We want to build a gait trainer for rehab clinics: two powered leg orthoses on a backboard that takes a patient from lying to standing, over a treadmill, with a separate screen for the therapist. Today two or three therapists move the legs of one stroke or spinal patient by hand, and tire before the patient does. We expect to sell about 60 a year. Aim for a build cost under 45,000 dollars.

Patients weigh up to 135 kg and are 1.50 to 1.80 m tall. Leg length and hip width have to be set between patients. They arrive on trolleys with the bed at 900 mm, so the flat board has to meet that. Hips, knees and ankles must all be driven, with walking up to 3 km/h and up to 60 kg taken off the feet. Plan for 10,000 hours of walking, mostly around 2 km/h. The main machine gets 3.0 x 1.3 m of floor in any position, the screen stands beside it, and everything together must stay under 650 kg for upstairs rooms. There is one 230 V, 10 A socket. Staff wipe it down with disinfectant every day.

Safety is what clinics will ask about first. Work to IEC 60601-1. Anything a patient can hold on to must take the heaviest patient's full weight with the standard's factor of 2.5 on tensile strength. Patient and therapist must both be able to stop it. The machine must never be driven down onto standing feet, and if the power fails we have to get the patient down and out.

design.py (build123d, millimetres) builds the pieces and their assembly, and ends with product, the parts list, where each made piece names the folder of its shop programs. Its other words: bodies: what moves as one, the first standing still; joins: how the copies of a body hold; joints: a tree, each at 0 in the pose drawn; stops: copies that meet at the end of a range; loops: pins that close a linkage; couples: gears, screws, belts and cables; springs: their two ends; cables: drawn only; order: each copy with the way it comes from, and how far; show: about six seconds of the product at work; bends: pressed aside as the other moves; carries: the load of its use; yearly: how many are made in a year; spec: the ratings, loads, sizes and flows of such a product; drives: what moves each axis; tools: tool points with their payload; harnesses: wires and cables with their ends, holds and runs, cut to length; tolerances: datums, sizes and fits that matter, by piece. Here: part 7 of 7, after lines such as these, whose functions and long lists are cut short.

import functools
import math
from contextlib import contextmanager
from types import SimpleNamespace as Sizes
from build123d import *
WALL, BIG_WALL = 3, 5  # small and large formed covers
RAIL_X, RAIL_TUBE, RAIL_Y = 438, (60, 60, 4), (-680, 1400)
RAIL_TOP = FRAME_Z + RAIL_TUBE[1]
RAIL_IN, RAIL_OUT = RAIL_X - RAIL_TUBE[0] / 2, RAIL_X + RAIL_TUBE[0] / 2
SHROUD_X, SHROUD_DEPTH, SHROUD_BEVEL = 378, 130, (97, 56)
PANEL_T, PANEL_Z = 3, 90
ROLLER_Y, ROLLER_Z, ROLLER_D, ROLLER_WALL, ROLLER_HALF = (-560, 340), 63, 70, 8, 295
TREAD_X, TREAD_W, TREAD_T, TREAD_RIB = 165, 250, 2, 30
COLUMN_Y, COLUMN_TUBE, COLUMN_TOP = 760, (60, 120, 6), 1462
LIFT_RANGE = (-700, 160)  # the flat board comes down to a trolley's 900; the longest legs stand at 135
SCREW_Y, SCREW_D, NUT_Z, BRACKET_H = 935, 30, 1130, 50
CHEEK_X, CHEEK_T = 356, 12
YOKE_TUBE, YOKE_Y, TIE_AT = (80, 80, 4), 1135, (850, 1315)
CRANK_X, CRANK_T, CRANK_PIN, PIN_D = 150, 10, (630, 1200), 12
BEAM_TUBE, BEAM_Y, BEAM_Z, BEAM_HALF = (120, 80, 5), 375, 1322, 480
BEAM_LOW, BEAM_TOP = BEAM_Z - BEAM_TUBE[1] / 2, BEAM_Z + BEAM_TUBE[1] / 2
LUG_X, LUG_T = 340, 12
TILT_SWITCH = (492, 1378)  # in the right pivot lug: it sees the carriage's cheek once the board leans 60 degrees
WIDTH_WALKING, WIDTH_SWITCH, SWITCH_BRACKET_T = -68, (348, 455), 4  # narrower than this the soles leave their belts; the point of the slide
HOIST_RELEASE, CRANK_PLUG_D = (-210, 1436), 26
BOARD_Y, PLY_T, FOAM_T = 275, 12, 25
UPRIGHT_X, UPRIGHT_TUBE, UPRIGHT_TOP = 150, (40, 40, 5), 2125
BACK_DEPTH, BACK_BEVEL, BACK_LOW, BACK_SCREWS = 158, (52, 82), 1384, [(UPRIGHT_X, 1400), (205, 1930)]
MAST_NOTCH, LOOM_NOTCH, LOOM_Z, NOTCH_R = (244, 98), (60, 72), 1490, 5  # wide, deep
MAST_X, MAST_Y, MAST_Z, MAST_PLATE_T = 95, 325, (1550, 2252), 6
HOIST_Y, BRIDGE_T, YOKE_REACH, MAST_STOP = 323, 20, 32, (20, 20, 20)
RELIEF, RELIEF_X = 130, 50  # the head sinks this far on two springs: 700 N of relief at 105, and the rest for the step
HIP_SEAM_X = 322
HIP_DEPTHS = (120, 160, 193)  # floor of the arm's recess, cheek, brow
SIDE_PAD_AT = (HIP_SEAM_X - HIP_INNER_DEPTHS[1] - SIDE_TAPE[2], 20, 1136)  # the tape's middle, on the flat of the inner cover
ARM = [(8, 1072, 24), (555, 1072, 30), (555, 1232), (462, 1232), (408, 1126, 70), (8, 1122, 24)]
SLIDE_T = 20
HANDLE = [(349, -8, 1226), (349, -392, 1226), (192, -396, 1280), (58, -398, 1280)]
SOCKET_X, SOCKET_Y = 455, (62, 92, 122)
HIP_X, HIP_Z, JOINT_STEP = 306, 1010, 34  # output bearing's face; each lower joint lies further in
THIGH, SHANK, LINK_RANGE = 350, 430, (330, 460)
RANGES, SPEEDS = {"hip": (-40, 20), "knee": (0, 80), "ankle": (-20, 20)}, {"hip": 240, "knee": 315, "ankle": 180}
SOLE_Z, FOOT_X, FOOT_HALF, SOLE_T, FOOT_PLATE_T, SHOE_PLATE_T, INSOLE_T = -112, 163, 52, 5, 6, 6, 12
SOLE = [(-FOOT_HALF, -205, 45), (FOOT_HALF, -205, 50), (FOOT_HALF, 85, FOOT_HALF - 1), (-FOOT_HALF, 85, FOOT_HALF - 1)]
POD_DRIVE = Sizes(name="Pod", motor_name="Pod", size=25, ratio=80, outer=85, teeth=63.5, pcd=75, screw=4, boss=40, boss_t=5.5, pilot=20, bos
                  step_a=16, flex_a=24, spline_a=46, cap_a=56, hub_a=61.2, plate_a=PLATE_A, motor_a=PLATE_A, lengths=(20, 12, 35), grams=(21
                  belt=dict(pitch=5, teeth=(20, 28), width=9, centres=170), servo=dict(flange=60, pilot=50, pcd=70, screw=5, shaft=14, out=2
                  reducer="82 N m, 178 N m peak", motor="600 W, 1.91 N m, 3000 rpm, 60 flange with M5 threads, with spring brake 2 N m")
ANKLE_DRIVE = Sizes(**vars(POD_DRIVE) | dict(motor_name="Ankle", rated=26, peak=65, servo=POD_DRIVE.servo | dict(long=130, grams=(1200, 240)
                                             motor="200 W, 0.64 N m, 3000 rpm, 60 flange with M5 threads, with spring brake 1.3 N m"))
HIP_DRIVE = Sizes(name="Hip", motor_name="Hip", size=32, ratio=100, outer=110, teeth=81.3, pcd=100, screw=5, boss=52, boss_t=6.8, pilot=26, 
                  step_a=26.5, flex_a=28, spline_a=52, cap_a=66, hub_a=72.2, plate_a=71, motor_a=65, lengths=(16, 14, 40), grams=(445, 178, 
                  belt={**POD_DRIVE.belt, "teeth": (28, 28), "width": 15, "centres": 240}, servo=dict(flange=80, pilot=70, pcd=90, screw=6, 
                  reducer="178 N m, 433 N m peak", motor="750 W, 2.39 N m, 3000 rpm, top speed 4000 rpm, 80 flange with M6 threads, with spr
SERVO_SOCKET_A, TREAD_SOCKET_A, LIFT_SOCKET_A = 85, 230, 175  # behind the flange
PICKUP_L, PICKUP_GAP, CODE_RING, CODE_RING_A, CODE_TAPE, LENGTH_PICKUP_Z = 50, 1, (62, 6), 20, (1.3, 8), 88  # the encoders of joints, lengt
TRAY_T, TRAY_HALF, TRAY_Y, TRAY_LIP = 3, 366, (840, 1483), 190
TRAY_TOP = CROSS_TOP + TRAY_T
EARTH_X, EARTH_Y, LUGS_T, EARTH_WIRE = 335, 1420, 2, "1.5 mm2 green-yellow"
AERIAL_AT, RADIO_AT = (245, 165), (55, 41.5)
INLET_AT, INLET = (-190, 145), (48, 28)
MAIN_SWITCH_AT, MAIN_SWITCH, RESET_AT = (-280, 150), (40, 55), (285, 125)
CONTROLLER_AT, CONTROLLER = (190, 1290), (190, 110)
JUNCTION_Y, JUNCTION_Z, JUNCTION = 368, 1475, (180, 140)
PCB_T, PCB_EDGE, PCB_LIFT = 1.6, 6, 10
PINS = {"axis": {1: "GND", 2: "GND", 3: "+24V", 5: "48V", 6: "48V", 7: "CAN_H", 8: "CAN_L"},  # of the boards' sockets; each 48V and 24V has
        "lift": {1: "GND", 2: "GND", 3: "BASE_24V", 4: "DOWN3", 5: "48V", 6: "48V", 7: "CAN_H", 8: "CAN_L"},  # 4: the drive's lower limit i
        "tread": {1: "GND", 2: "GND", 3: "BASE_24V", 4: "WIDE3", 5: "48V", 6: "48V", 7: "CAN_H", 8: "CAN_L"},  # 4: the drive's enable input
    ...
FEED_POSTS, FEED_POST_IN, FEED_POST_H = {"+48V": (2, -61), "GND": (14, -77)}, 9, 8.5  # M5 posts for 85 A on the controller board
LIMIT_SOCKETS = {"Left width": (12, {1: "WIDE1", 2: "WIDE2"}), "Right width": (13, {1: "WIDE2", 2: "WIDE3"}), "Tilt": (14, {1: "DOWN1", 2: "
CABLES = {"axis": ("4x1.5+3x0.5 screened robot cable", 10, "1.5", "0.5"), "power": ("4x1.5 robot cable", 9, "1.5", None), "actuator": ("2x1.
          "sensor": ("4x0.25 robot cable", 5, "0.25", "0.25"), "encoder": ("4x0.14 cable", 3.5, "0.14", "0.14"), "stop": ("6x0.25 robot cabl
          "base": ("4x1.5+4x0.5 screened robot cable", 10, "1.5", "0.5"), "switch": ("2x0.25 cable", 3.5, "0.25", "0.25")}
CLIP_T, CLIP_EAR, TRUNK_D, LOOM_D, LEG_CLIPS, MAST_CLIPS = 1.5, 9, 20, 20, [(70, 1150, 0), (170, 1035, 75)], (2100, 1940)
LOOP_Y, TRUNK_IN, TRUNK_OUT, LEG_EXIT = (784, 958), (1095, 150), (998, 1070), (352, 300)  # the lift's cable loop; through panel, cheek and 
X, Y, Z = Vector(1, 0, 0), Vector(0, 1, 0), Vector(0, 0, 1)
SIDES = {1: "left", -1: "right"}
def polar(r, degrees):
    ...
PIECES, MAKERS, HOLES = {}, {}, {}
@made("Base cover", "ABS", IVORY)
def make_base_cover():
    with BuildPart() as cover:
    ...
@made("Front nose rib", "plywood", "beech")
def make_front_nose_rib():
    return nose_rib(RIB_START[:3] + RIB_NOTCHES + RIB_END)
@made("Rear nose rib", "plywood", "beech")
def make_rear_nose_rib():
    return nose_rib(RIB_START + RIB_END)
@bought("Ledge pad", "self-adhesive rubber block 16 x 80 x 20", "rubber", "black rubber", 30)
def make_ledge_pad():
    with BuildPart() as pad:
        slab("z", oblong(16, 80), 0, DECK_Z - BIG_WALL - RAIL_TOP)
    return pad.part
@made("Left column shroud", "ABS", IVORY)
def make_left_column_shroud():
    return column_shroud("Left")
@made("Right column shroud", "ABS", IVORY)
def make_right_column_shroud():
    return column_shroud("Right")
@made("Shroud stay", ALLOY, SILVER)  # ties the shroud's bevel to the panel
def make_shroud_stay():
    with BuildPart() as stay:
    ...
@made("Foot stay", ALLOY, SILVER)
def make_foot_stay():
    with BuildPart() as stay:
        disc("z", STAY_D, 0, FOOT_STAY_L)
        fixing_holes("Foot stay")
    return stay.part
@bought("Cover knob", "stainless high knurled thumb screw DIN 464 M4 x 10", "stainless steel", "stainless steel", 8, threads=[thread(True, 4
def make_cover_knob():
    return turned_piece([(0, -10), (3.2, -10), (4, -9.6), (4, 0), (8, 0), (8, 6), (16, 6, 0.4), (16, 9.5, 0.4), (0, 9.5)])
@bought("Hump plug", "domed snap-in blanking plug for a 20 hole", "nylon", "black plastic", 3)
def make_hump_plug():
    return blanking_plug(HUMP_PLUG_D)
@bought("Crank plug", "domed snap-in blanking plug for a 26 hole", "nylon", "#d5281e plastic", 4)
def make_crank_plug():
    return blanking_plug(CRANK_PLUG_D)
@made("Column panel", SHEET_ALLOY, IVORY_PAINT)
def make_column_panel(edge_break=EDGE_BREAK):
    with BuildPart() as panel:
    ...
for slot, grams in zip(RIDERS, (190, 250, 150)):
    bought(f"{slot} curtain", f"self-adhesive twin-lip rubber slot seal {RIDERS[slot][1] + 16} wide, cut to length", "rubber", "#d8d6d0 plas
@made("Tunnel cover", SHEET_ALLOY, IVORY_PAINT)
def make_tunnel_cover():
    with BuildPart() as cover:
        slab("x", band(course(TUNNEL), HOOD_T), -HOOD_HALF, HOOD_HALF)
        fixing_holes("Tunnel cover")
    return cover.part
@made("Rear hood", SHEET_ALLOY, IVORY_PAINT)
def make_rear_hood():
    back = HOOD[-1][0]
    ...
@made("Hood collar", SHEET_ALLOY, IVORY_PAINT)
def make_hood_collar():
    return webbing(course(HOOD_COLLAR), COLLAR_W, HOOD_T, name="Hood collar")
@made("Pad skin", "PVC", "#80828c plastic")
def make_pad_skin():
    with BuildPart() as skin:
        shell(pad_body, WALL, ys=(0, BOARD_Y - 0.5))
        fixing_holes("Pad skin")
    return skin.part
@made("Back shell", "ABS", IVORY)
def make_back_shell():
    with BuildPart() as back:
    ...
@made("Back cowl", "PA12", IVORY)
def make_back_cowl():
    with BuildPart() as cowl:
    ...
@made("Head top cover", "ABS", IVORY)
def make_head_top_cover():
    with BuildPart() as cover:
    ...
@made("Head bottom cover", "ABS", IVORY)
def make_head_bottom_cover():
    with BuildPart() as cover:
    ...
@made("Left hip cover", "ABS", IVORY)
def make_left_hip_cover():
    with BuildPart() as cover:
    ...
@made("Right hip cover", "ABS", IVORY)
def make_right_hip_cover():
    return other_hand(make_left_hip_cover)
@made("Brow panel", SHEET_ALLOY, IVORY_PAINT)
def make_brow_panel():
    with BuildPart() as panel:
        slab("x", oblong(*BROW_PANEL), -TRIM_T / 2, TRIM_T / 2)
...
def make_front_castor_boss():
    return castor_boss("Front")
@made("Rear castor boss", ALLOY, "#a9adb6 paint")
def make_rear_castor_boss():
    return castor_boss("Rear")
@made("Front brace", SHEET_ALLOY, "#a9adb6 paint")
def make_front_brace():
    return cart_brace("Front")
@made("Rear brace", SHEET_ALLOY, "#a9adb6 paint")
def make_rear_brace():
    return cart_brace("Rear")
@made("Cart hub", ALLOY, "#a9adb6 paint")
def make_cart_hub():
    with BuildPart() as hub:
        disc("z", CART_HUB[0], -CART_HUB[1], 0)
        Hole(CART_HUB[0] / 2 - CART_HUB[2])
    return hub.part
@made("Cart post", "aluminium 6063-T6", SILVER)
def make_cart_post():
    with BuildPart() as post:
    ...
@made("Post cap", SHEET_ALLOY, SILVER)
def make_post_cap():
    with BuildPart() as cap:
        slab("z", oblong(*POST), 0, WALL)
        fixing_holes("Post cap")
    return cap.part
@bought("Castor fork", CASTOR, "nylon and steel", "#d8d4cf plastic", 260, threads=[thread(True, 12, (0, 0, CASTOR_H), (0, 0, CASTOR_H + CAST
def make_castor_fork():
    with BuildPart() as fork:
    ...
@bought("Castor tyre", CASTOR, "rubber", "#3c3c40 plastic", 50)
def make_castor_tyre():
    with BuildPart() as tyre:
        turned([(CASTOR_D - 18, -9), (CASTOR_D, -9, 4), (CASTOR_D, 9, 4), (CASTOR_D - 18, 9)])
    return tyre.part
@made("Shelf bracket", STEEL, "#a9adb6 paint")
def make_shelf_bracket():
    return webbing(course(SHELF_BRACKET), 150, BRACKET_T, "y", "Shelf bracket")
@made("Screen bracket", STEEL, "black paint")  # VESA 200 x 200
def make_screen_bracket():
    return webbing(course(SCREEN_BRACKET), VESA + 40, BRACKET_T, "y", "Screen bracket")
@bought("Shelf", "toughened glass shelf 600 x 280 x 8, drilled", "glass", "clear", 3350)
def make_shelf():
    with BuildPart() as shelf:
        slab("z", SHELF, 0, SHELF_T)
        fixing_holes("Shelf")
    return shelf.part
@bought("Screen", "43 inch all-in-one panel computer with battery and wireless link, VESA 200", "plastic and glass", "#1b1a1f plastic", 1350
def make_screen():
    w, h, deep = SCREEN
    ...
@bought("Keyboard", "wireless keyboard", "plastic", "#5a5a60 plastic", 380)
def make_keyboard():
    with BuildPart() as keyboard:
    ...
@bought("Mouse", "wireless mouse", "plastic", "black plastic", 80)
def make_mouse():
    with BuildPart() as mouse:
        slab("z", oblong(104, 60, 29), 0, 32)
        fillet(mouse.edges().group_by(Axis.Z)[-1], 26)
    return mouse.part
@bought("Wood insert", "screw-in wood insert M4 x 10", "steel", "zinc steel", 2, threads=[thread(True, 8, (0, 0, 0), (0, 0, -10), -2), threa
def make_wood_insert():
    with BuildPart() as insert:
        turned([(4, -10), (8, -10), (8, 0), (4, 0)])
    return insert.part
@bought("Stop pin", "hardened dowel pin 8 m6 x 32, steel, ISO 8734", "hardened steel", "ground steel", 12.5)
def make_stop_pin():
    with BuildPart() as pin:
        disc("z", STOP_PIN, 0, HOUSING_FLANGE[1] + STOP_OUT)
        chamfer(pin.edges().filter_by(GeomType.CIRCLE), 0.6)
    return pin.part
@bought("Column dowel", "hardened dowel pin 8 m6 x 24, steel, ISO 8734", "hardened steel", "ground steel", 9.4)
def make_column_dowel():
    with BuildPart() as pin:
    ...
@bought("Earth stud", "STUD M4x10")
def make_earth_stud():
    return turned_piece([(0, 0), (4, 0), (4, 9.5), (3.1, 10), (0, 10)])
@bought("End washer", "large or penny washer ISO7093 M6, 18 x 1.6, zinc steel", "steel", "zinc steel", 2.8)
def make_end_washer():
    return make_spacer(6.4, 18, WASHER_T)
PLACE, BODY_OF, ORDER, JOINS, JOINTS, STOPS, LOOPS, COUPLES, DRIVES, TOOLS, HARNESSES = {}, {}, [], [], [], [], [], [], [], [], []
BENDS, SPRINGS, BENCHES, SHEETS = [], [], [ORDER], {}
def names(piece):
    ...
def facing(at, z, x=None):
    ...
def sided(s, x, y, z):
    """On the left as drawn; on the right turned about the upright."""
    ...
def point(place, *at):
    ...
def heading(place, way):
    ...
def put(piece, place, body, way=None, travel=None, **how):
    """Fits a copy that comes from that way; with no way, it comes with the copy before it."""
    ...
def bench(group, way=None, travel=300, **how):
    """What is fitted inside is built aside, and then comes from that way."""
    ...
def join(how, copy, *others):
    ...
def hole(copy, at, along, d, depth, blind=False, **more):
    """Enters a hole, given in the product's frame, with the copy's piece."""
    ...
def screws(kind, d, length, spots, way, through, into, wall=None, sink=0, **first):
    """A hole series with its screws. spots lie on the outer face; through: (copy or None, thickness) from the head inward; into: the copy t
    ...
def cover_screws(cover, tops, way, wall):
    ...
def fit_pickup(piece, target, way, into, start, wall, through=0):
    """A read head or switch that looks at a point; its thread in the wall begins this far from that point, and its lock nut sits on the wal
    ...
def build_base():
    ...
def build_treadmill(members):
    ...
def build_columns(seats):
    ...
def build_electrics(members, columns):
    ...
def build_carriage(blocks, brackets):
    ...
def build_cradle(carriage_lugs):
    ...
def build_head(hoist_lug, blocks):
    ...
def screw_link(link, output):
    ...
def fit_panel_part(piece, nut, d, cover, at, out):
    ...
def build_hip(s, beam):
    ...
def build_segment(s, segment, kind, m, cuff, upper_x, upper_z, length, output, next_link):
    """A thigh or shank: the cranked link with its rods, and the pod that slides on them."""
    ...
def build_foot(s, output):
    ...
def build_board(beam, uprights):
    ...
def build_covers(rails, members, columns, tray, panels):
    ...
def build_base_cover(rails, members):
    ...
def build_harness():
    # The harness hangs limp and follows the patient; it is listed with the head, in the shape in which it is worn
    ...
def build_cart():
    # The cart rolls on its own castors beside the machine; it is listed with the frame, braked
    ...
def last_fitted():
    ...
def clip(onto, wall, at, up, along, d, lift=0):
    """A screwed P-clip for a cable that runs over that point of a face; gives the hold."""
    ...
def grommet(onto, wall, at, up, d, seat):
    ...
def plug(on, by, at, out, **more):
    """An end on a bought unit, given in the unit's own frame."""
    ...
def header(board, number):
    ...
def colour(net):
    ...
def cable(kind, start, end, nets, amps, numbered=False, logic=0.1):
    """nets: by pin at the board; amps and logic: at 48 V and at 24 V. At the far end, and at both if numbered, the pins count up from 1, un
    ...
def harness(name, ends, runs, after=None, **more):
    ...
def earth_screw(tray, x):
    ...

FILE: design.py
def wire_base(tray, rail):
    def terminals(unit, x, z, pitch=9, k=0):
        return plug(names(unit)[k], "ferrule", (x, 0, z), Y, row=list(X), pitch=pitch)

    def from_board(kind, targets):
        return [[net, f"board.{pin}", target, *((f"0.75 mm2 {colour(net)}", 4.5) if net in ("BRAKE_24V", "SAFE_24V") else (f"0.5 mm2 {colour(net)}", 0.2))] for (pin, net), target in zip(PINS[kind].items(), targets)]

    harness("Mains", {"inlet": plug("Mains inlet-1", "spade 6.3", (0, -45, 0), -Y, row=list(X), pitch=12), "supply": terminals("Drive supply", -35, 30), "earth": earth_screw(tray, -240),
                      "switch": plug("Main switch-1", "ferrule", (0, 0, -MAIN_SWITCH[1]), -Z, row=list(X), pitch=9)},
            [["inlet", 36, "fork", 150, "supply"], ["fork", 90, "earth"], ["fork", 110, "switch"]], holds={"fork": {"at": [INLET_AT[0], 1395, 135], "along": list(Y)}},
            wires=[[*ends, f"1.5 mm2 {shade} 600 V", 8] for k, (net, shade) in enumerate((("L", "brown"), ("N", "blue")), 1) for ends in ((net, f"inlet.{k}", f"switch.{k}"), (f"{net}1", f"switch.{k + 2}", f"supply.{k}"))]
            + [["PE", "earth.1", f"{unit}.3", EARTH_WIRE] for unit in ("inlet", "supply")])
    red, black = ([f"10 mm2 {shade} silicone", 31] for shade in ("red", "black"))
    harness("Backup", {"supply": terminals("Drive supply", 45, 50), "battery": terminals("Backup battery", 0, 85), "converter": terminals("Control supply", 0, 90),
                       "switch": plug("Main switch-1", "ferrule", (0, MAIN_SWITCH[0] / 2, -20), Y, row=list(X), pitch=12)},
            [["supply", 79, "fork"], ["fork", 300, [-119, 1320, 190], "battery"], ["fork", 59, "converter"], ["fork", 210, [-265, 1420, 230], "switch"]], holds={"fork": {"at": [-175, 1372, 165], "along": list(X)}},
            wires=[[net, start, end, f"4 mm2 {colour(net)} silicone", 16] for net, start, end in (("RAW_48V", "supply.1", "switch.1"), ("BATTERY_48V", "switch.2", "battery.1"), ("GND", "supply.2", "battery.2"))]
            + [[net, f"supply.{k}", f"converter.{k}", f"2.5 mm2 {colour(net)} silicone", 2.8] for k, net in enumerate(("RAW_48V", "GND"), 1)])
    harness("Status", {"board": header("Controller", 12), "battery": terminals("Backup battery", 25, 30, 5)}, [["board", 265, [10, 1190, 105], "battery"]], cables=[cable("sensor", "board", "battery", PINS["battery"], 0)])
    harness("Reset", {"board": header("Controller", 13), "button": plug("Reset button-1", "solder", (0, 0, -30), -Z, pitch=6)}, [["board", 120, "button"]], cables=[cable("switch", "board", "button", PINS["reset"], 0)])
    harness("Supplies", {"48": terminals("Drive supply", 10, 72, 12), "first": terminals("Contactor", 0, 75, 12), "second": terminals("Contactor", 0, 75, 12, 1), "shunt": terminals("Braking regulator", 0, 48, 12)},
            [["48", 275, [-220, 1385, 215], "a", 180, "b", 285, [230, 1420, 190], "shunt"], ["first", 115, "a"], ["second", 160, "b"]],
            holds={"a": {"at": [-60, 1410, 205], "along": list(X)}, "b": clip(tray, TRAY_T, (110, 1425, TRAY_TOP), Z, -X, 16, 90)},
            wires=[["RAW_48V", "48.1", "first.1", *red], ["MID_48V", "first.2", "second.1", *red], ["+48V", "second.2", "shunt.2", *red], ["GND", "48.2", "shunt.1", *black]])
    harness("Precharge", {"poles": terminals("Contactor", 0, 55, k=1), "resistor": terminals("Precharge resistor", 0, 9, 7)}, [["poles", 150, "resistor"]],
            wires=[[net, f"poles.{k}", f"resistor.{k}", "1.0 mm2 red silicone", 1] for k, net in enumerate(("MID_48V", "+48V"), 1)])
    harness("Logic", {"converter": terminals("Control supply", 0, 20), "board": header("Controller", 1)}, [["converter", 340, [-100, 1372, 98], [90, 1372, 98], "board"]],
            wires=[["IN_24V", "converter.1", "board.2", "1.0 mm2 brown", 4.8], ["GND", "converter.2", "board.1", "1.0 mm2 black", 4.8]])
    harness("Relay", {"board": header("Controller", 10), "low": terminals("Safety relay", 0, 35, 7), "high": terminals("Safety relay", 0, 65, 7)},
            [{"via": ["board", 370, [170, 1440, 135], "fork"], "cover": "ties"}, ["fork", 85, "low"], ["fork", 85, "high"]], holds={"fork": {"at": [-65, 1400, 138], "along": [0.6, 0.8, 0]}},
            wires=from_board("relay", [f"{row}.{k}" for row in ("low", "high") for k in range(1, 6)]))
    harness("Coils", {"board": header("Controller", 3), "first": terminals("Contactor", 0, 32, 7), "second": terminals("Contactor", 0, 32, 7, 1)},
            [["board", 90, "fork"], ["fork", 150, "first"], ["fork", 85, "second"]], holds={"fork": {"at": [100, 1385, 125], "along": list(X)}},
            wires=from_board("contactors", [f"{unit}.{k}" for unit in ("first", "second") for k in range(1, 5)]))
    harness("Aerial", {"radio": plug("Controller board-1", "U.FL", (*RADIO_AT, PCB_T + 3.3), Z, exit=list(Y)), "aerial": plug("Aerial-1", "lead", (0, 0, -11), -Z)}, [["radio", 165, "aerial"]],
            cables=[{"kind": "coax", "d": 1.4, "from": "radio", "to": "aerial", "amps": 0.1}])
    for pole, net, x, length, wire in (("plus", "+48V", -6, 265, red), ("minus", "GND", 6, 310, black)):
        number, along = FEED_POSTS[net]
        lug = {"by": "ring M5", "at": list(point(PLACE["Controller board-1"], *at_edge(CONTROLLER, "+y", along, 0, FEED_POST_IN), PCB_T + FEED_POST_H)), "row": list(Z)}
        harness(f"Feed {pole}", {"shunt": terminals("Braking regulator", x, 22), "board": header("Controller", number) | lug}, [["shunt", length, [220, 1385 + 2 * x, 150], "board"]], wires=[[net, "shunt.1", "board.1", *wire]])
    harness("Lift", {"board": header("Controller", 4), "motor": plug("Lift motor-1", "M17 8", (43, LIFT_SOCKET_A, 5), X, exit=list(Y))}, [["board", 160, "motor"]],
            cables=[cable("base", "board", "motor", pinout("lift", "LIFT"), 15.6, logic=0.6)])
    d = CABLES["axis"][1]
    holds = {"tray": clip(tray, TRAY_T, (225, 975, TRAY_TOP), Z, Y, d), "under": clip(rail, RAIL_TUBE[2], (RAIL_IN, 690, 62), -X, Y, d),
             **{f"rail {k}": clip(rail, RAIL_TUBE[2], (RAIL_IN + 12, y, RAIL_TOP), Z, Y, d) for k, y in enumerate((420, -80, -580))}}
    harness("Treadmill", {"board": header("Controller", 5), "motor": plug("Treadmill motor-1", "M17 8", (-43, 0, -TREAD_SOCKET_A), -X)},
            [["board", 270, "tray", 360, [300, 830, 100], "under", 295, [395, 560, 85], "rail 0", 505, "rail 1", 505, "rail 2", 515, [370, -715, 118], [150, -745, 140], "motor"]],
            holds=holds, cables=[cable("base", "board", "motor", pinout("tread", "TREAD"), 15.6, logic=0.4)])


def wire_trunk(panel, column, bracket, beam):
    """Up the left column, over a standing loop to the carriage, and across the tilt pivot."""
    d, trunk = 19, pinout("trunk", "TRUNK")
    halves = [{pin: net for pin, net in trunk.items() if (pin in (3, 4, 9, 10)) == second} for second in (False, True)]
    holds = {"gather": {"at": [290, 1125, 135], "along": [0.7, -0.7, 0.1]}, "panel": grommet(panel, PANEL_T, (SHROUD_X, *TRUNK_IN), X, TRUNK_D, 24),
             "low": clip(column, COLUMN_TUBE[2], (RAIL_OUT, LOOP_Y[0], 470), X, Z, TRUNK_D), "high": clip(column, COLUMN_TUBE[2], (RAIL_OUT, LOOP_Y[0], 900), X, Z, TRUNK_D),
             "nut": clip(bracket, None, (RAIL_X + 38, LOOP_Y[1], NUT_Z + 35), X, -Z, TRUNK_D), "cheek": grommet("Carriage cheek-1", CHEEK_T, (CHEEK_X, *TRUNK_OUT), -X, TRUNK_D, 24),
             "yoke": clip("Carriage yoke-1", YOKE_TUBE[2], (60, YOKE_Y - 20, CRANK_PIN[1] - YOKE_TUBE[1] / 2), -Z, X, CABLES["actuator"][1]),
             "tie": clip("Carriage tie-1", RAIL_TUBE[2], (270, TIE_AT[0] - 10, TIE_AT[1] - RAIL_TUBE[1] / 2), -Z, Y, d),
             "beam": clip(beam, BEAM_TUBE[2], (225, 400, BEAM_TOP), Z, X, d, 10)}
    ends = {"board": header("Controller", 8), "junction": header("Junction", 1) | {"fitted_in_place": True}, "out L": header("Controller", 7), "out R": header("Controller", 6), "stop": header("Controller", 11), "stops": header("Junction", 11),
            **{f"tilt {hand}": plug(case, "M12 power 4", (-40, -TILT_CASE["wide"] / 2, 44), -Y) for hand, case in zip("LR", names("Tilt actuator"))}}
    harness("Trunk", ends, [*([end, length, "gather"] for end, length in (("board", 121), ("out L", 150), ("out R", 155), ("stop", 120))),
                            {"via": ["gather", 96, "panel", 555, [465, 1040, 190], [478, 880, 260], "low", 445, "high", 770, [484, 784, 1250], [487, 870, 1355], [486, 957, 1265], "nut", 195, [484, 964, 1115], "cheek"], "cover": "braid"},
                            ["cheek", 180, "tilt L"], ["cheek", 365, [170, 1095, 1095], "yoke", 190, "tilt R"], ["cheek", 325, [275, 955, 1170], "tie", 510, [295, 560, 1290], [290, 445, 1366], "beam", 150, "junction"], ["beam", 140, "stops"]],
            holds=holds, cables=[cable("base", "board", "junction", halves[0], 15, logic=3), cable("power", "board", "junction", halves[1], 15), cable("stop", "stop", "stops", stop_pins(1, 3), 0),
                                 *(cable("actuator", f"out {hand}", f"tilt {hand}", pinout("actuator", f"TILT_{hand}"), 4.5) for hand in "LR")])


def mast_clips():
    plate, bridge, x = PLACE["Mast plate-1"].position, PLACE["Mast bridge-1"].position, MAST_X - CABLES["sensor"][1] / 2 - CLIP_EAR
    holds = {f"bridge {hand}": clip("Mast bridge-1", None, bridge + Vector(s * x, UPRIGHT_TUBE[0] / 2, BRIDGE_T / 2), Y, Z * -s, CABLES["sensor"][1]) for s, hand in zip(SIDES, "LR")}
    holds |= {f"mast {hand}{k}": clip(tube, UPRIGHT_TUBE[2], (s * x, MAST_Y + UPRIGHT_TUBE[0] / 2, z), Y, Z * -s, CABLES["sensor"][1])
              for s, hand, tube in zip(SIDES, "LR", names("Mast tube")) for k, z in enumerate(MAST_CLIPS)}
    return holds | {"top": clip("Mast plate-1", MAST_PLATE_T, plate + Vector(0, MAST_PLATE_T, 100), Y, Z, 10), "plate": clip("Mast plate-1", MAST_PLATE_T, plate + Vector(66, MAST_PLATE_T, 45), Y, X, 10, 10)}


def wire_head(holds):
    harness("Hoist", {"board": header("Junction", 2), "motor": plug("Hoist actuator-1", "lead", (-68.5, 13, 50), polar(1, 150))}, [["board", 215, [-165, 365, 1440], "motor"]],
            cables=[cable("actuator", "board", "motor", pinout("actuator", "HOIST"), 4.5)])
    holds["bracket"] = clip("Junction bracket-1", TRAY_T, (15, JUNCTION_Y + TRAY_T / 2, JUNCTION_BRACKET[-1][1] - 23), Y, X, 10)
    ends, runs = {}, [{"via": ["top", 100, "plate", 510, [200, 368, 1720], [255, 372, 1675], [200, 375, 1628], "bracket"], "cover": "braid"}]
    for s, hand, cell, number in zip(SIDES, "LR", names("Load cell"), (6, 10)):
        ends |= {hand: plug(cell, "lead", (CELL_L - 30, 14 * s, 15), Y * s), f"out {hand}": header("Junction", number)}
        runs += [[hand, 225, [s * 150, 315, 2280], [s * 105, 345, 2300], f"bridge {hand}", 166, f"mast {hand}0", 163, f"mast {hand}1", 200, "top"], ["bracket", 125, f"out {hand}"]]
    harness("Cells", ends, runs, holds=holds, cables=[cable("sensor", f"out {hand}", hand, pinout("sensor", f"CELL_{hand}"), 0) for hand in "LR"])


def wire_switches(beam):
    """The width switches look down on the slide plates from behind the beam; the tilt switch looks out through the right pivot lug."""
    d, back, seat, plate_top = CABLES["switch"][1], BEAM_Y + BEAM_TUBE[0] / 2, SWITCH_BRACKET[-1][1] + SWITCH_BRACKET_T / 2, ARM[2][1] + SLIDE_T
    switches = []
    for s in SIDES:
        x = s * (WIDTH_SWITCH[0] + WIDTH_WALKING)
        bracket = put("Switch bracket", Pos(x, 0, 0), "cradle", Y, 30)
        screws("Button", 4, 10, [(x + 14 * k, back + SWITCH_BRACKET_T, BEAM_Z - 8) for k in SIDES], Y, [(bracket, SWITCH_BRACKET_T)], beam, BEAM_TUBE[2])
        switches.append((fit_pickup("Width switch", Vector(x, WIDTH_SWITCH[1], plate_top), Z, bracket, seat - plate_top, SWITCH_BRACKET_T), (s * 180, 421)))
    switches.append((fit_pickup("Limit switch", Vector(-CHEEK_X, *TILT_SWITCH), X, "Pivot lug-2", CHEEK_X - LUG_X, LUG_T), (-215, 395)))
    for (name, (number, nets)), (switch, spot), length in zip(LIMIT_SOCKETS.items(), switches, (200, 200, 215)):
        holds = {"beam": clip(beam, BEAM_TUBE[2], (*spot, BEAM_TOP), Z, X, d)}
        harness(f"{name} switch", {"board": header("Junction", number), "switch": plug(switch, "lead", (0, 0, PICKUP_L), Z)}, [["board", length, "beam", 150, "switch"]], holds=holds, cables=[cable("switch", "board", "switch", nets, 0)])


def wire_encoders(s, kind, motor):
    half = (HIP_DRIVE if kind == "hip" else POD_DRIVE).servo["flange"] / 2
    for what, head, aside, length in zip(("angle", "travel"), names("Encoder head")[-2:], (-12, 12), (160, 160) if kind == "hip" else (145, 120)):
        harness(f"{SIDES[s].capitalize()} {kind} encoders, {what}", {"a": plug(motor, "M8 4", (-half, s * aside, -32), -X, keyed="by label"), "b": plug(head, "lead", (0, 0, PICKUP_L), Z)}, [["a", length, "b"]],
                cables=[cable("encoder", "a", "b", pinout("sensor", "HEAD"), 0, True)])


def wire_leg(s, wired, leg_clips, outlet):
    side, k = SIDES[s].capitalize(), list(SIDES).index(s)
    hand, first, sockets = side[0], 3 + 4 * k, names("Panel socket")[3 * k:]
    hip, knee, ankle = (names(f"{m.motor_name} motor")[k] for m in (HIP_DRIVE, POD_DRIVE, ANKLE_DRIVE))
    nets = {"stop": stop_pins(k + 1, k + 2), "leg": pinout("axis", f"LEG_{hand}"), "hip": pinout("axis", f"HIP_{hand}")}
    kinds, numbers = {"stop": "stop", "hip": "axis", "leg": "axis"}, {"stop": first + 2, "hip": first, "leg": first + 1}
    loads = {"stop": (0, 0), "hip": (15.6, 0.7), "leg": (16.7, 0.8), "ankle": (4.2, 0.4)}  # amps at 48 V and at 24 V
    cups = {name: plug(socket, "solder", (0, 0, -14), -Z, pitch=2.4) for name, socket in zip(nets, sockets)}

    def at_motor(motor, way, m=POD_DRIVE):
        return plug(motor, "M17 7", way * (m.servo["flange"] / 2 + 3) - Z * SERVO_SOCKET_A, way)

    def inner(name, load):
        return [cable(kinds[name], "a", "b", nets[name], loads[load][0], True, loads[load][1])]

    brow = {"by": "tape", "on": f"{side} hip cover-1", "at": [s * (HIP_SEAM_X + HIP_DEPTHS[2] - WALL - CABLES["stop"][1] / 2), -20, 1255], "along": [0, -0.7, -0.7]}
    harness(f"{side} stop", {"a": cups["stop"], "b": plug(f"Stop button-{k + 1}", "solder", (0, 0, -42), -Z, pitch=4)}, [["a", 135, "brow", 180, [s * 455, -42, 1200], "b"]], sockets[-1], holds={"brow": brow},
            cables=[cable("button", "a", "b", {pin: net for pin, net in nets["stop"].items() if "STOP" in net}, 0, True)])
    harness(f"{side} limit", {"a": plug(sockets[0], "solder", (0, 5, -14), -Z, pitch=2.4), "b": plug(names("Limit switch")[-1], "lead", (0, 0, PICKUP_L), Z)}, [["a", 210, [s * 415, 125, 1290], [s * 365, 145, 1286], "b"]], wired,
            cables=[cable("switch", "a", "b", {pin: net for pin, net in nets["stop"].items() if "DOWN" in net}, 0, True)])
    harness(f"{side} hip", {"a": cups["hip"], "b": at_motor(hip, Y * s, HIP_DRIVE)}, [["a", 235, [s * 380, 112, 1278], "b"]], wired, cables=inner("hip", "hip"))
    harness(f"{side} thigh", {"a": cups["leg"], "b": {**at_motor(knee, Y * s), "exit": list(heading(PLACE[knee], X)), "after": last_fitted()}},
            [["a", 232, [s * 385, 82, 1235], "upper", 170, "lower", 150, "outlet", 500, [s * 345, 385, 860], [s * 280, 360, 830], "b"]], wired, holds=dict(zip(("upper", "lower", "outlet"), (*leg_clips, outlet))), cables=inner("leg", "leg"))
    forward = {"exit": list(heading(PLACE[knee], -X))}  # angled plugs lead the loop past the knee's axis
    harness(f"{side} shank", {"a": at_motor(knee, Y * -s) | forward, "b": at_motor(ankle, Y * s) | forward}, [["a", 480, [s * 245, 85, 600], [s * 228, 55, 430], "b"]], cables=inner("leg", "ankle"))
    spot = Vector(s * 275, BOARD_Y, LOOM_Z)
    ear = spot + Z * (LOOM_D / 2 + CLIP_EAR)
    hole("Pad board-1", ear, -Y, 6, PLY_T)
    put("Wood insert", facing(ear, Y), "cradle", Y, 30)
    hold = clip("cradle", None, spot, Y, X, LOOM_D, 30)
    plugs = {name: put("Panel plug", PLACE[socket], BODY_OF[socket], heading(PLACE[socket], Z), 20) for name, socket in zip(nets, sockets)}
    ends = {name: plug(socket, "M17 7", (0, 0, 48), Z, drawn=plugs[name], keyed="by coding") for name, socket in zip(nets, sockets)}
    harness(f"{side} loom", {**ends, **{f"{name} out": header("Junction", numbers[name]) for name in nets}},
            [*([f"{name} out", length, "fork"] for name, length in zip(nets, (130, 122, 122))), {"via": ["fork", 83, "board"], "cover": "braid"},
             *(["board", 470 - 25 * n, [s * 400, 270, 1500], [s * SOCKET_X, y + 60, 1495], name] for n, (name, y) in enumerate(zip(nets, SOCKET_Y)))],
            holds={"board": hold, "fork": {"at": [s * 208, 352, LOOM_Z], "along": [s * 0.6, -0.8, 0]}}, cables=[cable(kinds[name], f"{name} out", name, nets[name], loads[name][0], logic=loads[name][1]) for name in nets])


def build_machine():
    rails, members, seats = build_base()
    build_treadmill(members)
    columns, lift_blocks, brackets = build_columns(seats)
    tray, panels = build_electrics(members, columns)
    wire_base(tray, rails[1])
    beam, uprights, hoist_lug, mast_blocks = build_cradle(build_carriage(lift_blocks, brackets))
    mast_holds = build_head(hoist_lug, mast_blocks)
    shell_tops = build_board(beam, uprights)
    wire_switches(beam)
    wire_trunk(panels[1], columns[1], brackets[1], beam)
    wire_head(mast_holds)
    for s in SIDES:
        hip, cable_way = build_hip(s, beam)
        with bench(f"{SIDES[s]} leg", X * -s, 20):
            thigh, knee = build_segment(s, "thigh", "knee", POD_DRIVE, "Thigh", HIP_X, HIP_Z, THIGH, None, "shank")
            build_foot(s, build_segment(s, "shank", "ankle", ANKLE_DRIVE, "Calf", HIP_X - JOINT_STEP, HIP_Z - THIGH, SHANK, knee, "foot")[1])
        screw_link(thigh, hip)
        wire_leg(s, *cable_way)
    join("glue", put("Pelvis cushion", PLACE["Pelvis plate-1"], "cradle", -Y), "Pelvis plate-1")
    for s, side in SIDES.items():
        lid, place = f"{side.capitalize()} hip inner cover-1", sided(s, *SIDE_PAD_AT)
        tape = join("glue", put("Side pad tape", place, BODY_OF[lid], X * -s), lid)
        join("glue", put("Side pad", place, BODY_OF[lid], X * -s), tape)
    build_base_cover(rails, members)
    with bench("back shell", Y, 150):
        back = put("Back shell", Pos(), "cradle", Y)
        fit_panel_part("Hoist release", "Socket nut", 16, back, (HOIST_RELEASE[0], BOARD_Y + BACK_DEPTH, HOIST_RELEASE[1]), Y)
    cover_screws(back, shell_tops, Y, WALL)
    join("glue", put("Back cowl", Pos(), "cradle", Y), back)
    build_covers(rails, members, columns, tray, panels)
    build_harness()


build_machine()
build_cart()
GAIT = [(-16, 5, 5), (-14, 8, 5), (-11, 12, 0), (-3, 8, -6), (3, 7, -9), (6, 9, -11),  # hip, knee and ankle in stance, from heel strike on
        (8, 14, -16), (3, 32, -18), (-10, 50, -16), (-22, 50, -16), (-25, 34, -10), (-21, 12, -2)]  # and in swing, from toe off on
STRIDE_L, WALK_LIFT, TREAD_TOP = 840, -12, ROLLER_Z + ROLLER_D / 2 + TREAD_T + 2


def hip_rise(*legs):
    """How far above its drawn height the hip lies when the lower of the soles is on the belt."""
    def sole(hip, knee, ankle, y):
        return (polar(THIGH, hip - 90) + polar(SHANK, hip + knee - 90) + Vector(y, SOLE_Z - FOOT_PLATE_T - SOLE_T).rotate(Axis.Z, hip + knee + ankle)).Y

    return round(TREAD_TOP - HIP_Z - min(sole(*leg, y) for leg in legs for _, y, _ in SOLE[1:3]), 1)


def standing(left, right):
    """The legs' angles, with hip units and harness where they float to."""
    rise = hip_rise(left, right) - WALK_LIFT
    move = {f"{side} {kind}": angle for side, leg in (("left", left), ("right", right)) for kind, angle in zip(RANGES, leg)}
    return {**move, "left float": rise, "right float": rise, "relief": rise - RELIEF / 2}


def stride(phase):
    turn = math.degrees(phase * STRIDE_L / len(GAIT) / (ROLLER_D / 2 + TREAD_T))
    return {"move": {**standing(*(GAIT[(phase + lag) % len(GAIT)] for lag in (3, 9))), "front roller": -turn}, "seconds": 0.17, "steady": True}

def copies(piece):
    return [PLACE[copy] * MAKERS[piece]() for copy in names(piece)]


if __name__ == "__main__":
    assembly = Compound(children=[
        *copies("Base cover"),  # Base cover
        *copies("Front nose rib"),  # Front nose rib
        *copies("Rear nose rib"),  # Rear nose rib
        *copies("Ledge pad"),  # Ledge pad
        *copies("Left column shroud"),  # Left column shroud
        *copies("Right column shroud"),  # Right column shroud
        *copies("Shroud stay"),  # Shroud stay
        *copies("Foot stay"),  # Foot stay
        *copies("Cover knob"),  # Cover knob
        *copies("Hump plug"),  # Hump plug
        *copies("Crank plug"),  # Crank plug
        *copies("Column panel"),  # Column panel
        *copies("Slot curtain"),  # Slot curtain
        *copies("Rail curtain"),  # Rail curtain
        *copies("Cable curtain"),  # Cable curtain
        *copies("Tunnel cover"),  # Tunnel cover
        *copies("Rear hood"),  # Rear hood
        *copies("Hood collar"),  # Hood collar
        *copies("Pad skin"),  # Pad skin
        *copies("Back shell"),  # Back shell
        *copies("Back cowl"),  # Back cowl
        *copies("Head top cover"),  # Head top cover
        *copies("Head bottom cover"),  # Head bottom cover
        *copies("Left hip cover"),  # Left hip cover
        *copies("Right hip cover"),  # Right hip cover
        *copies("Brow panel"),  # Brow panel
        *copies("Hip top panel"),  # Hip top panel
        *copies("Handle boss"),  # Handle boss
        *copies("Left hip inner cover"),  # Left hip inner cover
        *copies("Right hip inner cover"),  # Right hip inner cover
        *copies("Left arm cover"),  # Left arm cover
        *copies("Right arm cover"),  # Right arm cover
        *copies("Left beam cap"),  # Left beam cap
        *copies("Right beam cap"),  # Right beam cap
        *copies("Left pod shell"),  # Left pod shell
        *copies("Right pod shell"),  # Right pod shell
        *copies("Left pod lid"),  # Left pod lid
        *copies("Right pod lid"),  # Right pod lid
        *copies("Pod motor cap"),  # Pod motor cap
        *copies("Hip motor cap"),  # Hip motor cap
        *copies("Base rail"),  # Base rail
        *copies("Rail cap"),  # Rail cap
        *copies("Cross member"),  # Cross member
        *copies("Foot pad"),  # Foot pad
        *copies("Column seat"),  # Column seat
        *copies("Levelling foot"),  # Levelling foot
        *copies("Treadmill side"),  # Treadmill side
        *copies("Deck bearer"),  # Deck bearer
        *copies("Deck"),  # Deck
        *copies("Roller tube"),  # Roller tube
        *copies("Roller end"),  # Roller end
        *copies("Roller bearing housing"),  # Roller bearing housing
        *copies("Roller bearing insert"),  # Roller bearing insert
        *copies("Tension block"),  # Tension block
        *copies("Walking belt"),  # Walking belt
        *copies("Belt divider"),  # Belt divider
        *copies("Roller guard"),  # Roller guard
        *copies("Treadmill motor plate"),  # Treadmill motor plate
        *copies("Treadmill motor foot"),  # Treadmill motor foot
        *copies("Treadmill pulley"),  # Treadmill pulley
        *copies("Treadmill drive belt"),  # Treadmill drive belt
        *copies("Treadmill motor"),  # Treadmill motor
        *copies("Treadmill motor shaft"),  # Treadmill motor shaft
        *copies("Column"),  # Column
        *copies("Column foot"),  # Column foot
        *copies("Column cap"),  # Column cap
        *copies("Lift stop"),  # Lift stop
        *copies("Block shim 48"),  # Block shim 48
        *copies("Block shim 44"),  # Block shim 44
        *copies("Lift rail"),  # Lift rail
        *copies("Lift rail block"),  # Lift rail block
        *copies("Jack housing"),  # Jack housing
        *copies("Jack worm"),  # Jack worm
        *copies("Lift screw"),  # Lift screw
        *copies("Lift nut"),  # Lift nut
        *copies("Screw top bush"),  # Screw top bush
        *copies("Nut bracket"),  # Nut bracket
        *copies("Cross shaft"),  # Cross shaft
        *copies("Lift motor"),  # Lift motor
        *copies("Lift motor output"),  # Lift motor output
        *copies("Carriage cheek"),  # Carriage cheek
        *copies("Carriage yoke"),  # Carriage yoke
        *copies("Carriage tie"),  # Carriage tie
        *copies("Actuator lug"),  # Actuator lug
        *copies("Hoist lug"),  # Hoist lug
        *copies("Hoist foot"),  # Hoist foot
        *copies("Tilt actuator"),  # Tilt actuator
        *copies("Tilt actuator rod"),  # Tilt actuator rod
        *copies("Hoist actuator"),  # Hoist actuator
        *copies("Hoist actuator rod"),  # Hoist actuator rod
        *copies("Clevis pin"),  # Clevis pin
        *copies("E-clip"),  # E-clip
        *copies("Hoist release"),  # Hoist release
        *copies("Brake release"),  # Brake release
        *copies("Lift brake release"),  # Lift brake release
        *copies("Rescue crank"),  # Rescue crank
        *copies("Crank clip"),  # Crank clip
        *copies("Cross beam"),  # Cross beam
        *copies("Beam end plate"),  # Beam end plate
        *copies("Lug cover"),  # Lug cover
        *copies("Pivot lug"),  # Pivot lug
        *copies("Tilt crank"),  # Tilt crank
        *copies("Trunnion"),  # Trunnion
        *copies("Trunnion bush"),  # Trunnion bush
        *copies("Board upright"),  # Board upright
        *copies("Pad board"),  # Pad board
        *copies("Pad foam"),  # Pad foam
        *copies("Mast rail"),  # Mast rail
        *copies("Mast rail block"),  # Mast rail block
        *copies("Mast plate"),  # Mast plate
        *copies("Mast tube"),  # Mast tube
        *copies("Mast bridge"),  # Mast bridge
        *copies("Mast stop"),  # Mast stop
        *copies("Hoist yoke"),  # Hoist yoke
        *copies("Relief spring"),  # Relief spring
        *copies("Relief rod"),  # Relief rod
        *copies("Head back plate"),  # Head back plate
        *copies("Head front plate"),  # Head front plate
        *copies("Boom plate"),  # Boom plate
        *copies("Strap guide"),  # Strap guide
        *copies("Strap spool"),  # Strap spool
        *copies("Strap keeper"),  # Strap keeper
        *copies("Strap axle"),  # Strap axle
        *copies("Lever axle"),  # Lever axle
        *copies("Spool stud"),  # Spool stud
        *copies("Cell stud"),  # Cell stud
        *copies("Sensing lever"),  # Sensing lever
        *copies("Load cell"),  # Load cell
        *copies("Pelvis arm"),  # Pelvis arm
        *copies("Pelvis plate"),  # Pelvis plate
        *copies("Pelvis cushion"),  # Pelvis cushion
        *copies("Side pad tape"),  # Side pad tape
        *copies("Side pad"),  # Side pad
        *copies("Hoist strap"),  # Hoist strap
        *copies("Shoulder strap"),  # Shoulder strap
        *copies("Groin strap"),  # Groin strap
        *copies("Waist belt"),  # Waist belt
        *copies("Waist strap"),  # Waist strap
        *copies("Hoist buckle"),  # Hoist buckle
        *copies("Hoist buckle release"),  # Hoist buckle release
        *copies("Strap slider"),  # Strap slider
        *copies("Harness buckle"),  # Harness buckle
        *copies("Karabiner"),  # Karabiner
        *copies("Karabiner sleeve"),  # Karabiner sleeve
        *copies("Width rail"),  # Width rail
        *copies("Width rail block"),  # Width rail block
        *copies("Width screw"),  # Width screw
        *copies("Width nut"),  # Width nut
        *copies("Width screw bearing"),  # Width screw bearing
        *copies("Switch bracket"),  # Switch bracket
        *copies("Slide plate"),  # Slide plate
        *copies("Side arm"),  # Side arm
        *copies("Float rail"),  # Float rail
        *copies("Float rail block"),  # Float rail block
        *copies("Float frame"),  # Float frame
        *copies("Arm boss"),  # Arm boss
        *copies("Spring seat"),  # Spring seat
        *copies("Spring cap"),  # Spring cap
        *copies("Float rod"),  # Float rod
        *copies("Float spring"),  # Float spring
        *copies("Preload collar"),  # Preload collar
        *copies("Preload screw, locking patch"),  # Preload screw, locking patch
        *copies("Float damper"),  # Float damper
        *copies("Float damper rod"),  # Float damper rod
        *copies("Float buffer"),  # Float buffer
        *copies("Hip plate"),  # Hip plate
        *copies("Hip motor plate"),  # Hip motor plate
        *copies("Pod plate"),  # Pod plate
        *copies("Cover block"),  # Cover block
        *copies("Notch filler"),  # Notch filler
        *copies("Handle socket"),  # Handle socket
        *copies("Handle sleeve"),  # Handle sleeve
        *copies("Handle screw"),  # Handle screw
        *copies("Left handle"),  # Left handle
        *copies("Right handle"),  # Right handle
        *copies("Left grip"),  # Left grip
        *copies("Right grip"),  # Right grip
        *copies("Handle plug"),  # Handle plug
        *copies("Aerial"),  # Aerial
        *copies("Stop button"),  # Stop button
        *copies("Panel socket"),  # Panel socket
        *copies("Panel plug"),  # Panel plug
        *copies("Button nut"),  # Button nut
        *copies("Socket nut"),  # Socket nut
        *copies("Hip joint housing"),  # Hip joint housing
        *copies("Hip output hub"),  # Hip output hub
        *copies("Hip input cap"),  # Hip input cap
        *copies("Hip input shaft"),  # Hip input shaft
        *copies("Pod joint housing"),  # Pod joint housing
        *copies("Pod output hub"),  # Pod output hub
        *copies("Pod input cap"),  # Pod input cap
        *copies("Pod input shaft"),  # Pod input shaft
        *copies("Output bearing outer ring"),  # Output bearing outer ring
        *copies("Output bearing inner ring"),  # Output bearing inner ring
        *copies("Pilot bearing inner ring"),  # Pilot bearing inner ring
        *copies("Pilot bearing outer ring"),  # Pilot bearing outer ring
        *copies("Input bearing inner ring"),  # Input bearing inner ring
        *copies("Input bearing outer ring"),  # Input bearing outer ring
        *copies("Encoder head"),  # Encoder head
        *copies("Limit switch"),  # Limit switch
        *copies("Width switch"),  # Width switch
        *copies("Code ring"),  # Code ring
        *copies("Length tape"),  # Length tape
        *copies("Float tape"),  # Float tape
        *copies("Hip circular spline"),  # Hip circular spline
        *copies("Hip flexspline"),  # Hip flexspline
        *copies("Hip wave generator"),  # Hip wave generator
        *copies("Hip key"),  # Hip key
        *copies("Hip flexspline shim"),  # Hip flexspline shim
        *copies("Hip input pulley"),  # Hip input pulley
        *copies("Hip motor pulley"),  # Hip motor pulley
        *copies("Hip belt"),  # Hip belt
        *copies("Pod circular spline"),  # Pod circular spline
        *copies("Pod flexspline"),  # Pod flexspline
        *copies("Pod wave generator"),  # Pod wave generator
        *copies("Pod key"),  # Pod key
        *copies("Pod flexspline shim"),  # Pod flexspline shim
        *copies("Pod input pulley"),  # Pod input pulley
        *copies("Pod motor pulley"),  # Pod motor pulley
        *copies("Pod belt"),  # Pod belt
        *copies("Hip motor"),  # Hip motor
        *copies("Hip motor rotor"),  # Hip motor rotor
        *copies("Pod motor"),  # Pod motor
        *copies("Pod motor rotor"),  # Pod motor rotor
        *copies("Ankle motor"),  # Ankle motor
        *copies("Ankle motor rotor"),  # Ankle motor rotor
        *copies("Link shim"),  # Link shim
        *copies("Cranked link"),  # Cranked link
        *copies("Ankle link"),  # Ankle link
        *copies("Stop guard"),  # Stop guard
        *copies("Hip stop guard"),  # Hip stop guard
        *copies("Rod block"),  # Rod block
        *copies("Guide rod"),  # Guide rod
        *copies("Rod bush"),  # Rod bush
        *copies("Rod cap"),  # Rod cap
        *copies("Scale bar"),  # Scale bar
        *copies("Rod collar"),  # Rod collar
        *copies("Guide block"),  # Guide block
        *copies("Lock block"),  # Lock block
        *copies("Lock screw"),  # Lock screw
        *copies("Cuff post"),  # Cuff post
        *copies("Cuff rod"),  # Cuff rod
        *copies("Cuff screw"),  # Cuff screw
        *copies("Cuff bar"),  # Cuff bar
        *copies("Cuff plate"),  # Cuff plate
        *copies("Plate pad"),  # Plate pad
        *copies("Cuff packer"),  # Cuff packer
        *copies("Thigh cuff"),  # Thigh cuff
        *copies("Calf cuff"),  # Calf cuff
        *copies("Thigh pad"),  # Thigh pad
        *copies("Calf pad"),  # Calf pad
        *copies("Thigh strap"),  # Thigh strap
        *copies("Calf strap"),  # Calf strap
        *copies("Strap loop"),  # Strap loop
        *copies("Foot plate"),  # Foot plate
        *copies("Sole"),  # Sole
        *copies("Shoe plate"),  # Shoe plate
        *copies("Insole"),  # Insole
        *copies("Heel cup"),  # Heel cup
        *copies("Toe strap"),  # Toe strap
        *copies("Instep strap"),  # Instep strap
        *copies("Heel strap"),  # Heel strap
        *copies("Instep pad"),  # Instep pad
        *copies("Shoe buckle"),  # Shoe buckle
        *copies("Electrics tray"),  # Electrics tray
        *copies("Junction bracket"),  # Junction bracket
        *copies("Drive supply"),  # Drive supply
        *copies("Control supply"),  # Control supply
        *copies("Contactor"),  # Contactor
        *copies("Safety relay"),  # Safety relay
        *copies("Precharge resistor"),  # Precharge resistor
        *copies("Backup battery"),  # Backup battery
        *copies("Braking regulator"),  # Braking regulator
        *copies("Mains inlet"),  # Mains inlet
        *copies("Main switch"),  # Main switch
        *copies("Reset button"),  # Reset button
        *copies("Controller board"),  # Controller board
        *copies("Junction board"),  # Junction board
        *copies("Cart foot"),  # Cart foot
        *copies("Front castor boss"),  # Front castor boss
        *copies("Rear castor boss"),  # Rear castor boss
        *copies("Front brace"),  # Front brace
        *copies("Rear brace"),  # Rear brace
        *copies("Cart hub"),  # Cart hub
        *copies("Cart post"),  # Cart post
        *copies("Post cap"),  # Post cap
        *copies("Castor fork"),  # Castor fork
        *copies("Castor tyre"),  # Castor tyre
        *copies("Shelf bracket"),  # Shelf bracket
        *copies("Screen bracket"),  # Screen bracket
        *copies("Shelf"),  # Shelf
        *copies("Screen"),  # Screen
        *copies("Keyboard"),  # Keyboard
        *copies("Mouse"),  # Mouse
        *copies("Wood insert"),  # Wood insert
        *copies("Stop pin"),  # Stop pin
        *copies("Column dowel"),  # Column dowel
        *copies("Earth stud"),  # Earth stud
        *copies("End washer"),  # End washer
        *copies("Thin nut M12"),  # Thin nut M12
        *copies("Button screw M6x20, thread lock"),  # Button screw M6x20, thread lock
        *copies("Set screw M8x10, thread lock"),  # Set screw M8x10, thread lock
        *copies("Set screw M4x8, thread lock"),  # Set screw M4x8, thread lock
        *copies("Cap screw M6x16, thread lock"),  # Cap screw M6x16, thread lock
        *copies("Set screw M6x35, thread lock"),  # Set screw M6x35, thread lock
        *copies("Cap screw M6x20, thread lock"),  # Cap screw M6x20, thread lock
        *copies("Locking nut M8"),  # Locking nut M8
        *copies("Cap screw M8x25, thread lock"),  # Cap screw M8x25, thread lock
        *copies("Button screw M5x12, thread lock"),  # Button screw M5x12, thread lock
        *copies("Button screw M6x16, thread lock"),  # Button screw M6x16, thread lock
        *copies("Spacer 12x14"),  # Spacer 12x14
        *copies("Cap screw M6x35, thread lock"),  # Cap screw M6x35, thread lock
        *copies("Cap screw M6x30, thread lock"),  # Cap screw M6x30, thread lock
        *copies("Cap screw M10x25, thread lock"),  # Cap screw M10x25, thread lock
        *copies("Cap screw M6x25, thread lock"),  # Cap screw M6x25, thread lock
        *copies("Standoff M4x30"),  # Standoff M4x30
        *copies("Button screw M4x10"),  # Button screw M4x10
        *copies("Button screw M5x10, thread lock"),  # Button screw M5x10, thread lock
        *copies("Clinch nut M4"),  # Clinch nut M4
        *copies("Standoff M3x10"),  # Standoff M3x10
        *copies("Cap screw M3x6"),  # Cap screw M3x6
        *copies("Button screw M5x16, thread lock"),  # Button screw M5x16, thread lock
        *copies("Set screw M5x8, thread lock"),  # Set screw M5x8, thread lock
        *copies("Cable clip 16"),  # Cable clip 16
        *copies("Standoff M4x90"),  # Standoff M4x90
        *copies("Cable clip 10"),  # Cable clip 10
        *copies("Cap screw M5x16, thread lock"),  # Cap screw M5x16, thread lock
        *copies("Button screw M8x35, thread lock"),  # Button screw M8x35, thread lock
        *copies("Cable clip 5"),  # Cable clip 5
        *copies("Standoff M4x10"),  # Standoff M4x10
        *copies("Cap screw M5x12, thread lock"),  # Cap screw M5x12, thread lock
        *copies("Standoff M4x20"),  # Standoff M4x20
        *copies("Spacer 8x4"),  # Spacer 8x4
        *copies("Spacer 8x3"),  # Spacer 8x3
        *copies("Button screw M4x12"),  # Button screw M4x12
        *copies("Spacer 20x10"),  # Spacer 20x10
        *copies("Spacer 20x18"),  # Spacer 20x18
        *copies("Button screw M6x12, thread lock"),  # Button screw M6x12, thread lock
        *copies("Button screw M6x10, thread lock"),  # Button screw M6x10, thread lock
        *copies("Spacer 16x15"),  # Spacer 16x15
        *copies("Button screw M5x35, thread lock"),  # Button screw M5x35, thread lock
        *copies("Standoff M4x155"),  # Standoff M4x155
        *copies("Standoff M4x115"),  # Standoff M4x115
        *copies("Lock nut M8"),  # Lock nut M8
        *copies("Cable clip 3.5"),  # Cable clip 3.5
        *copies("Grommet 20x3"),  # Grommet 20x3
        *copies("Cable clip 20"),  # Cable clip 20
        *copies("Grommet 20x12"),  # Grommet 20x12
        *copies("Cable clip 6"),  # Cable clip 6
        *copies("Cable clip 19"),  # Cable clip 19
        *copies("Cap screw M4x30, thread lock"),  # Cap screw M4x30, thread lock
        *copies("Cap screw M5x25, thread lock"),  # Cap screw M5x25, thread lock
        *copies("Cap screw M4x16, thread lock"),  # Cap screw M4x16, thread lock
        *copies("Cap screw M5x14, thread lock"),  # Cap screw M5x14, thread lock
        *copies("Cap screw M5x40, thread lock"),  # Cap screw M5x40, thread lock
        *copies("Cap screw M4x20, thread lock"),  # Cap screw M4x20, thread lock
        *copies("Button screw M6x40, thread lock"),  # Button screw M6x40, thread lock
        *copies("Cap screw M5x20, thread lock"),  # Cap screw M5x20, thread lock
        *copies("Standoff M4x66"),  # Standoff M4x66
        *copies("Standoff M4x126"),  # Standoff M4x126
        *copies("Standoff M4x52"),  # Standoff M4x52
        *copies("Standoff M4x92"),  # Standoff M4x92
        *copies("Nut M4"),  # Nut M4
        *copies("Grommet 10x3"),  # Grommet 10x3
        *copies("Cap screw M10x35, thread lock"),  # Cap screw M10x35, thread lock
        *copies("Standoff M4x35"),  # Standoff M4x35
        *copies("Standoff M4x23"),  # Standoff M4x23
        *copies("Cap screw M6x40, thread lock"),  # Cap screw M6x40, thread lock
        *copies("Cap screw M8x45, thread lock"),  # Cap screw M8x45, thread lock
        *copies("Cap screw M4x25, thread lock"),  # Cap screw M4x25, thread lock
        *copies("Button screw M4x16, thread lock"),  # Button screw M4x16, thread lock
        *copies("Cap screw M4x12, thread lock"),  # Cap screw M4x12, thread lock
        *copies("Cap screw M4x35, thread lock"),  # Cap screw M4x35, thread lock
        *copies("Button screw M5x20, thread lock"),  # Button screw M5x20, thread lock
        *copies("Standoff M4x55"),  # Standoff M4x55
        *copies("Cap screw M8x30, thread lock"),  # Cap screw M8x30, thread lock
        *copies("Button screw M6x30, thread lock"),  # Button screw M6x30, thread lock
        *copies("Standoff M4x68"),  # Standoff M4x68
        *copies("Standoff M4x19"),  # Standoff M4x19
        *copies("Cap screw M4x40, thread lock"),  # Cap screw M4x40, thread lock
        *copies("Button screw M5x14, thread lock"),  # Button screw M5x14, thread lock
        *copies("Standoff M4x130"),  # Standoff M4x130
        *copies("Standoff M4x123.5"),  # Standoff M4x123.5
        *copies("Standoff M4x15"),  # Standoff M4x15
        *copies("Standoff M4x125"),  # Standoff M4x125
        *copies("Cap screw M8x40, thread lock"),  # Cap screw M8x40, thread lock
        *copies("Spacer 18x2"),  # Spacer 18x2
        *copies("Clinch nut M6"),  # Clinch nut M6
        *copies("Cap screw M6x80, thread lock"),  # Cap screw M6x80, thread lock
    ])

product = {
    "name": "Gait rehabilitation exoskeleton trainer",
    "yearly": 60,
    "pieces": PIECES,
    "bodies": {body: [copy for copy in PLACE if BODY_OF[copy] == body] for body in dict.fromkeys(BODY_OF.values())},
    "joins": JOINS,
    "joints": sorted(JOINTS, key=lambda axis: axis["on"] not in ("frame", "carriage", "cradle")),  # the machine's axes, then the legs'
    "stops": STOPS,
    "loops": LOOPS,
    "couples": COUPLES,
    "drives": DRIVES,
    "tools": TOOLS,
    "bends": BENDS,
    "order": ORDER,
    "harnesses": HARNESSES,
    "springs": SPRINGS,
    "tolerances": {"together": [["Column foot", "Column seat"]]},
    "cables": [{"d": 5, "finish": "black rubber", "through": [["cradle", [-HOIST_CASE["apart"] - HOIST_CASE["wide"] / 2, HOIST_Y, HOIST_RELEASE[1]], list(-X)], ["cradle", [-UPRIGHT_X, HOIST_Y + 4, HOIST_RELEASE[1]], list(-X)],
                                                              ["cradle", list(point(PLACE["Hoist release-1"], 0, 0, -20)), list(Y)]]}],  # the hoist release's Bowden cable
    "show": [{"move": {"lift": 45, "hoist": RELIEF}, "seconds": 0.6},
             {"move": stride(0)["move"], "seconds": 0.5},
             {"move": {"lift": WALK_LIFT}, "seconds": 0.5},
             *[stride(phase + 1) for phase in range(2 * len(GAIT))],
             {"move": {"lift": 45}, "seconds": 0.4},
             {"move": dict.fromkeys(standing(*GAIT[:2]), 0), "seconds": 0.5},
             {"move": {"tilt": -62}, "seconds": 1.2},
             {"move": {"tilt": -88, "lift": LIFT_RANGE[0], "hoist": 200, "left width": 60, "right width": 60}, "seconds": 1.6},
             {"move": {"tilt": -62, "lift": 45, "hoist": 0, "left width": 0, "right width": 0}, "seconds": 1.2},
             {"move": {"tilt": 0}, "seconds": 1}],
    "carries": [{"on": names("Strap guide")[1::2], "newtons": 1325}],  # a patient of 135 kg hangs in the straps
    "spec": {"grams": 530000,
             "volts": 230, "watts": 1650,
             "loads": [{"on": "Left handle-1", "newtons": 1325, "way": list(-Z), "at": list(HANDLE[-1])}]},
}
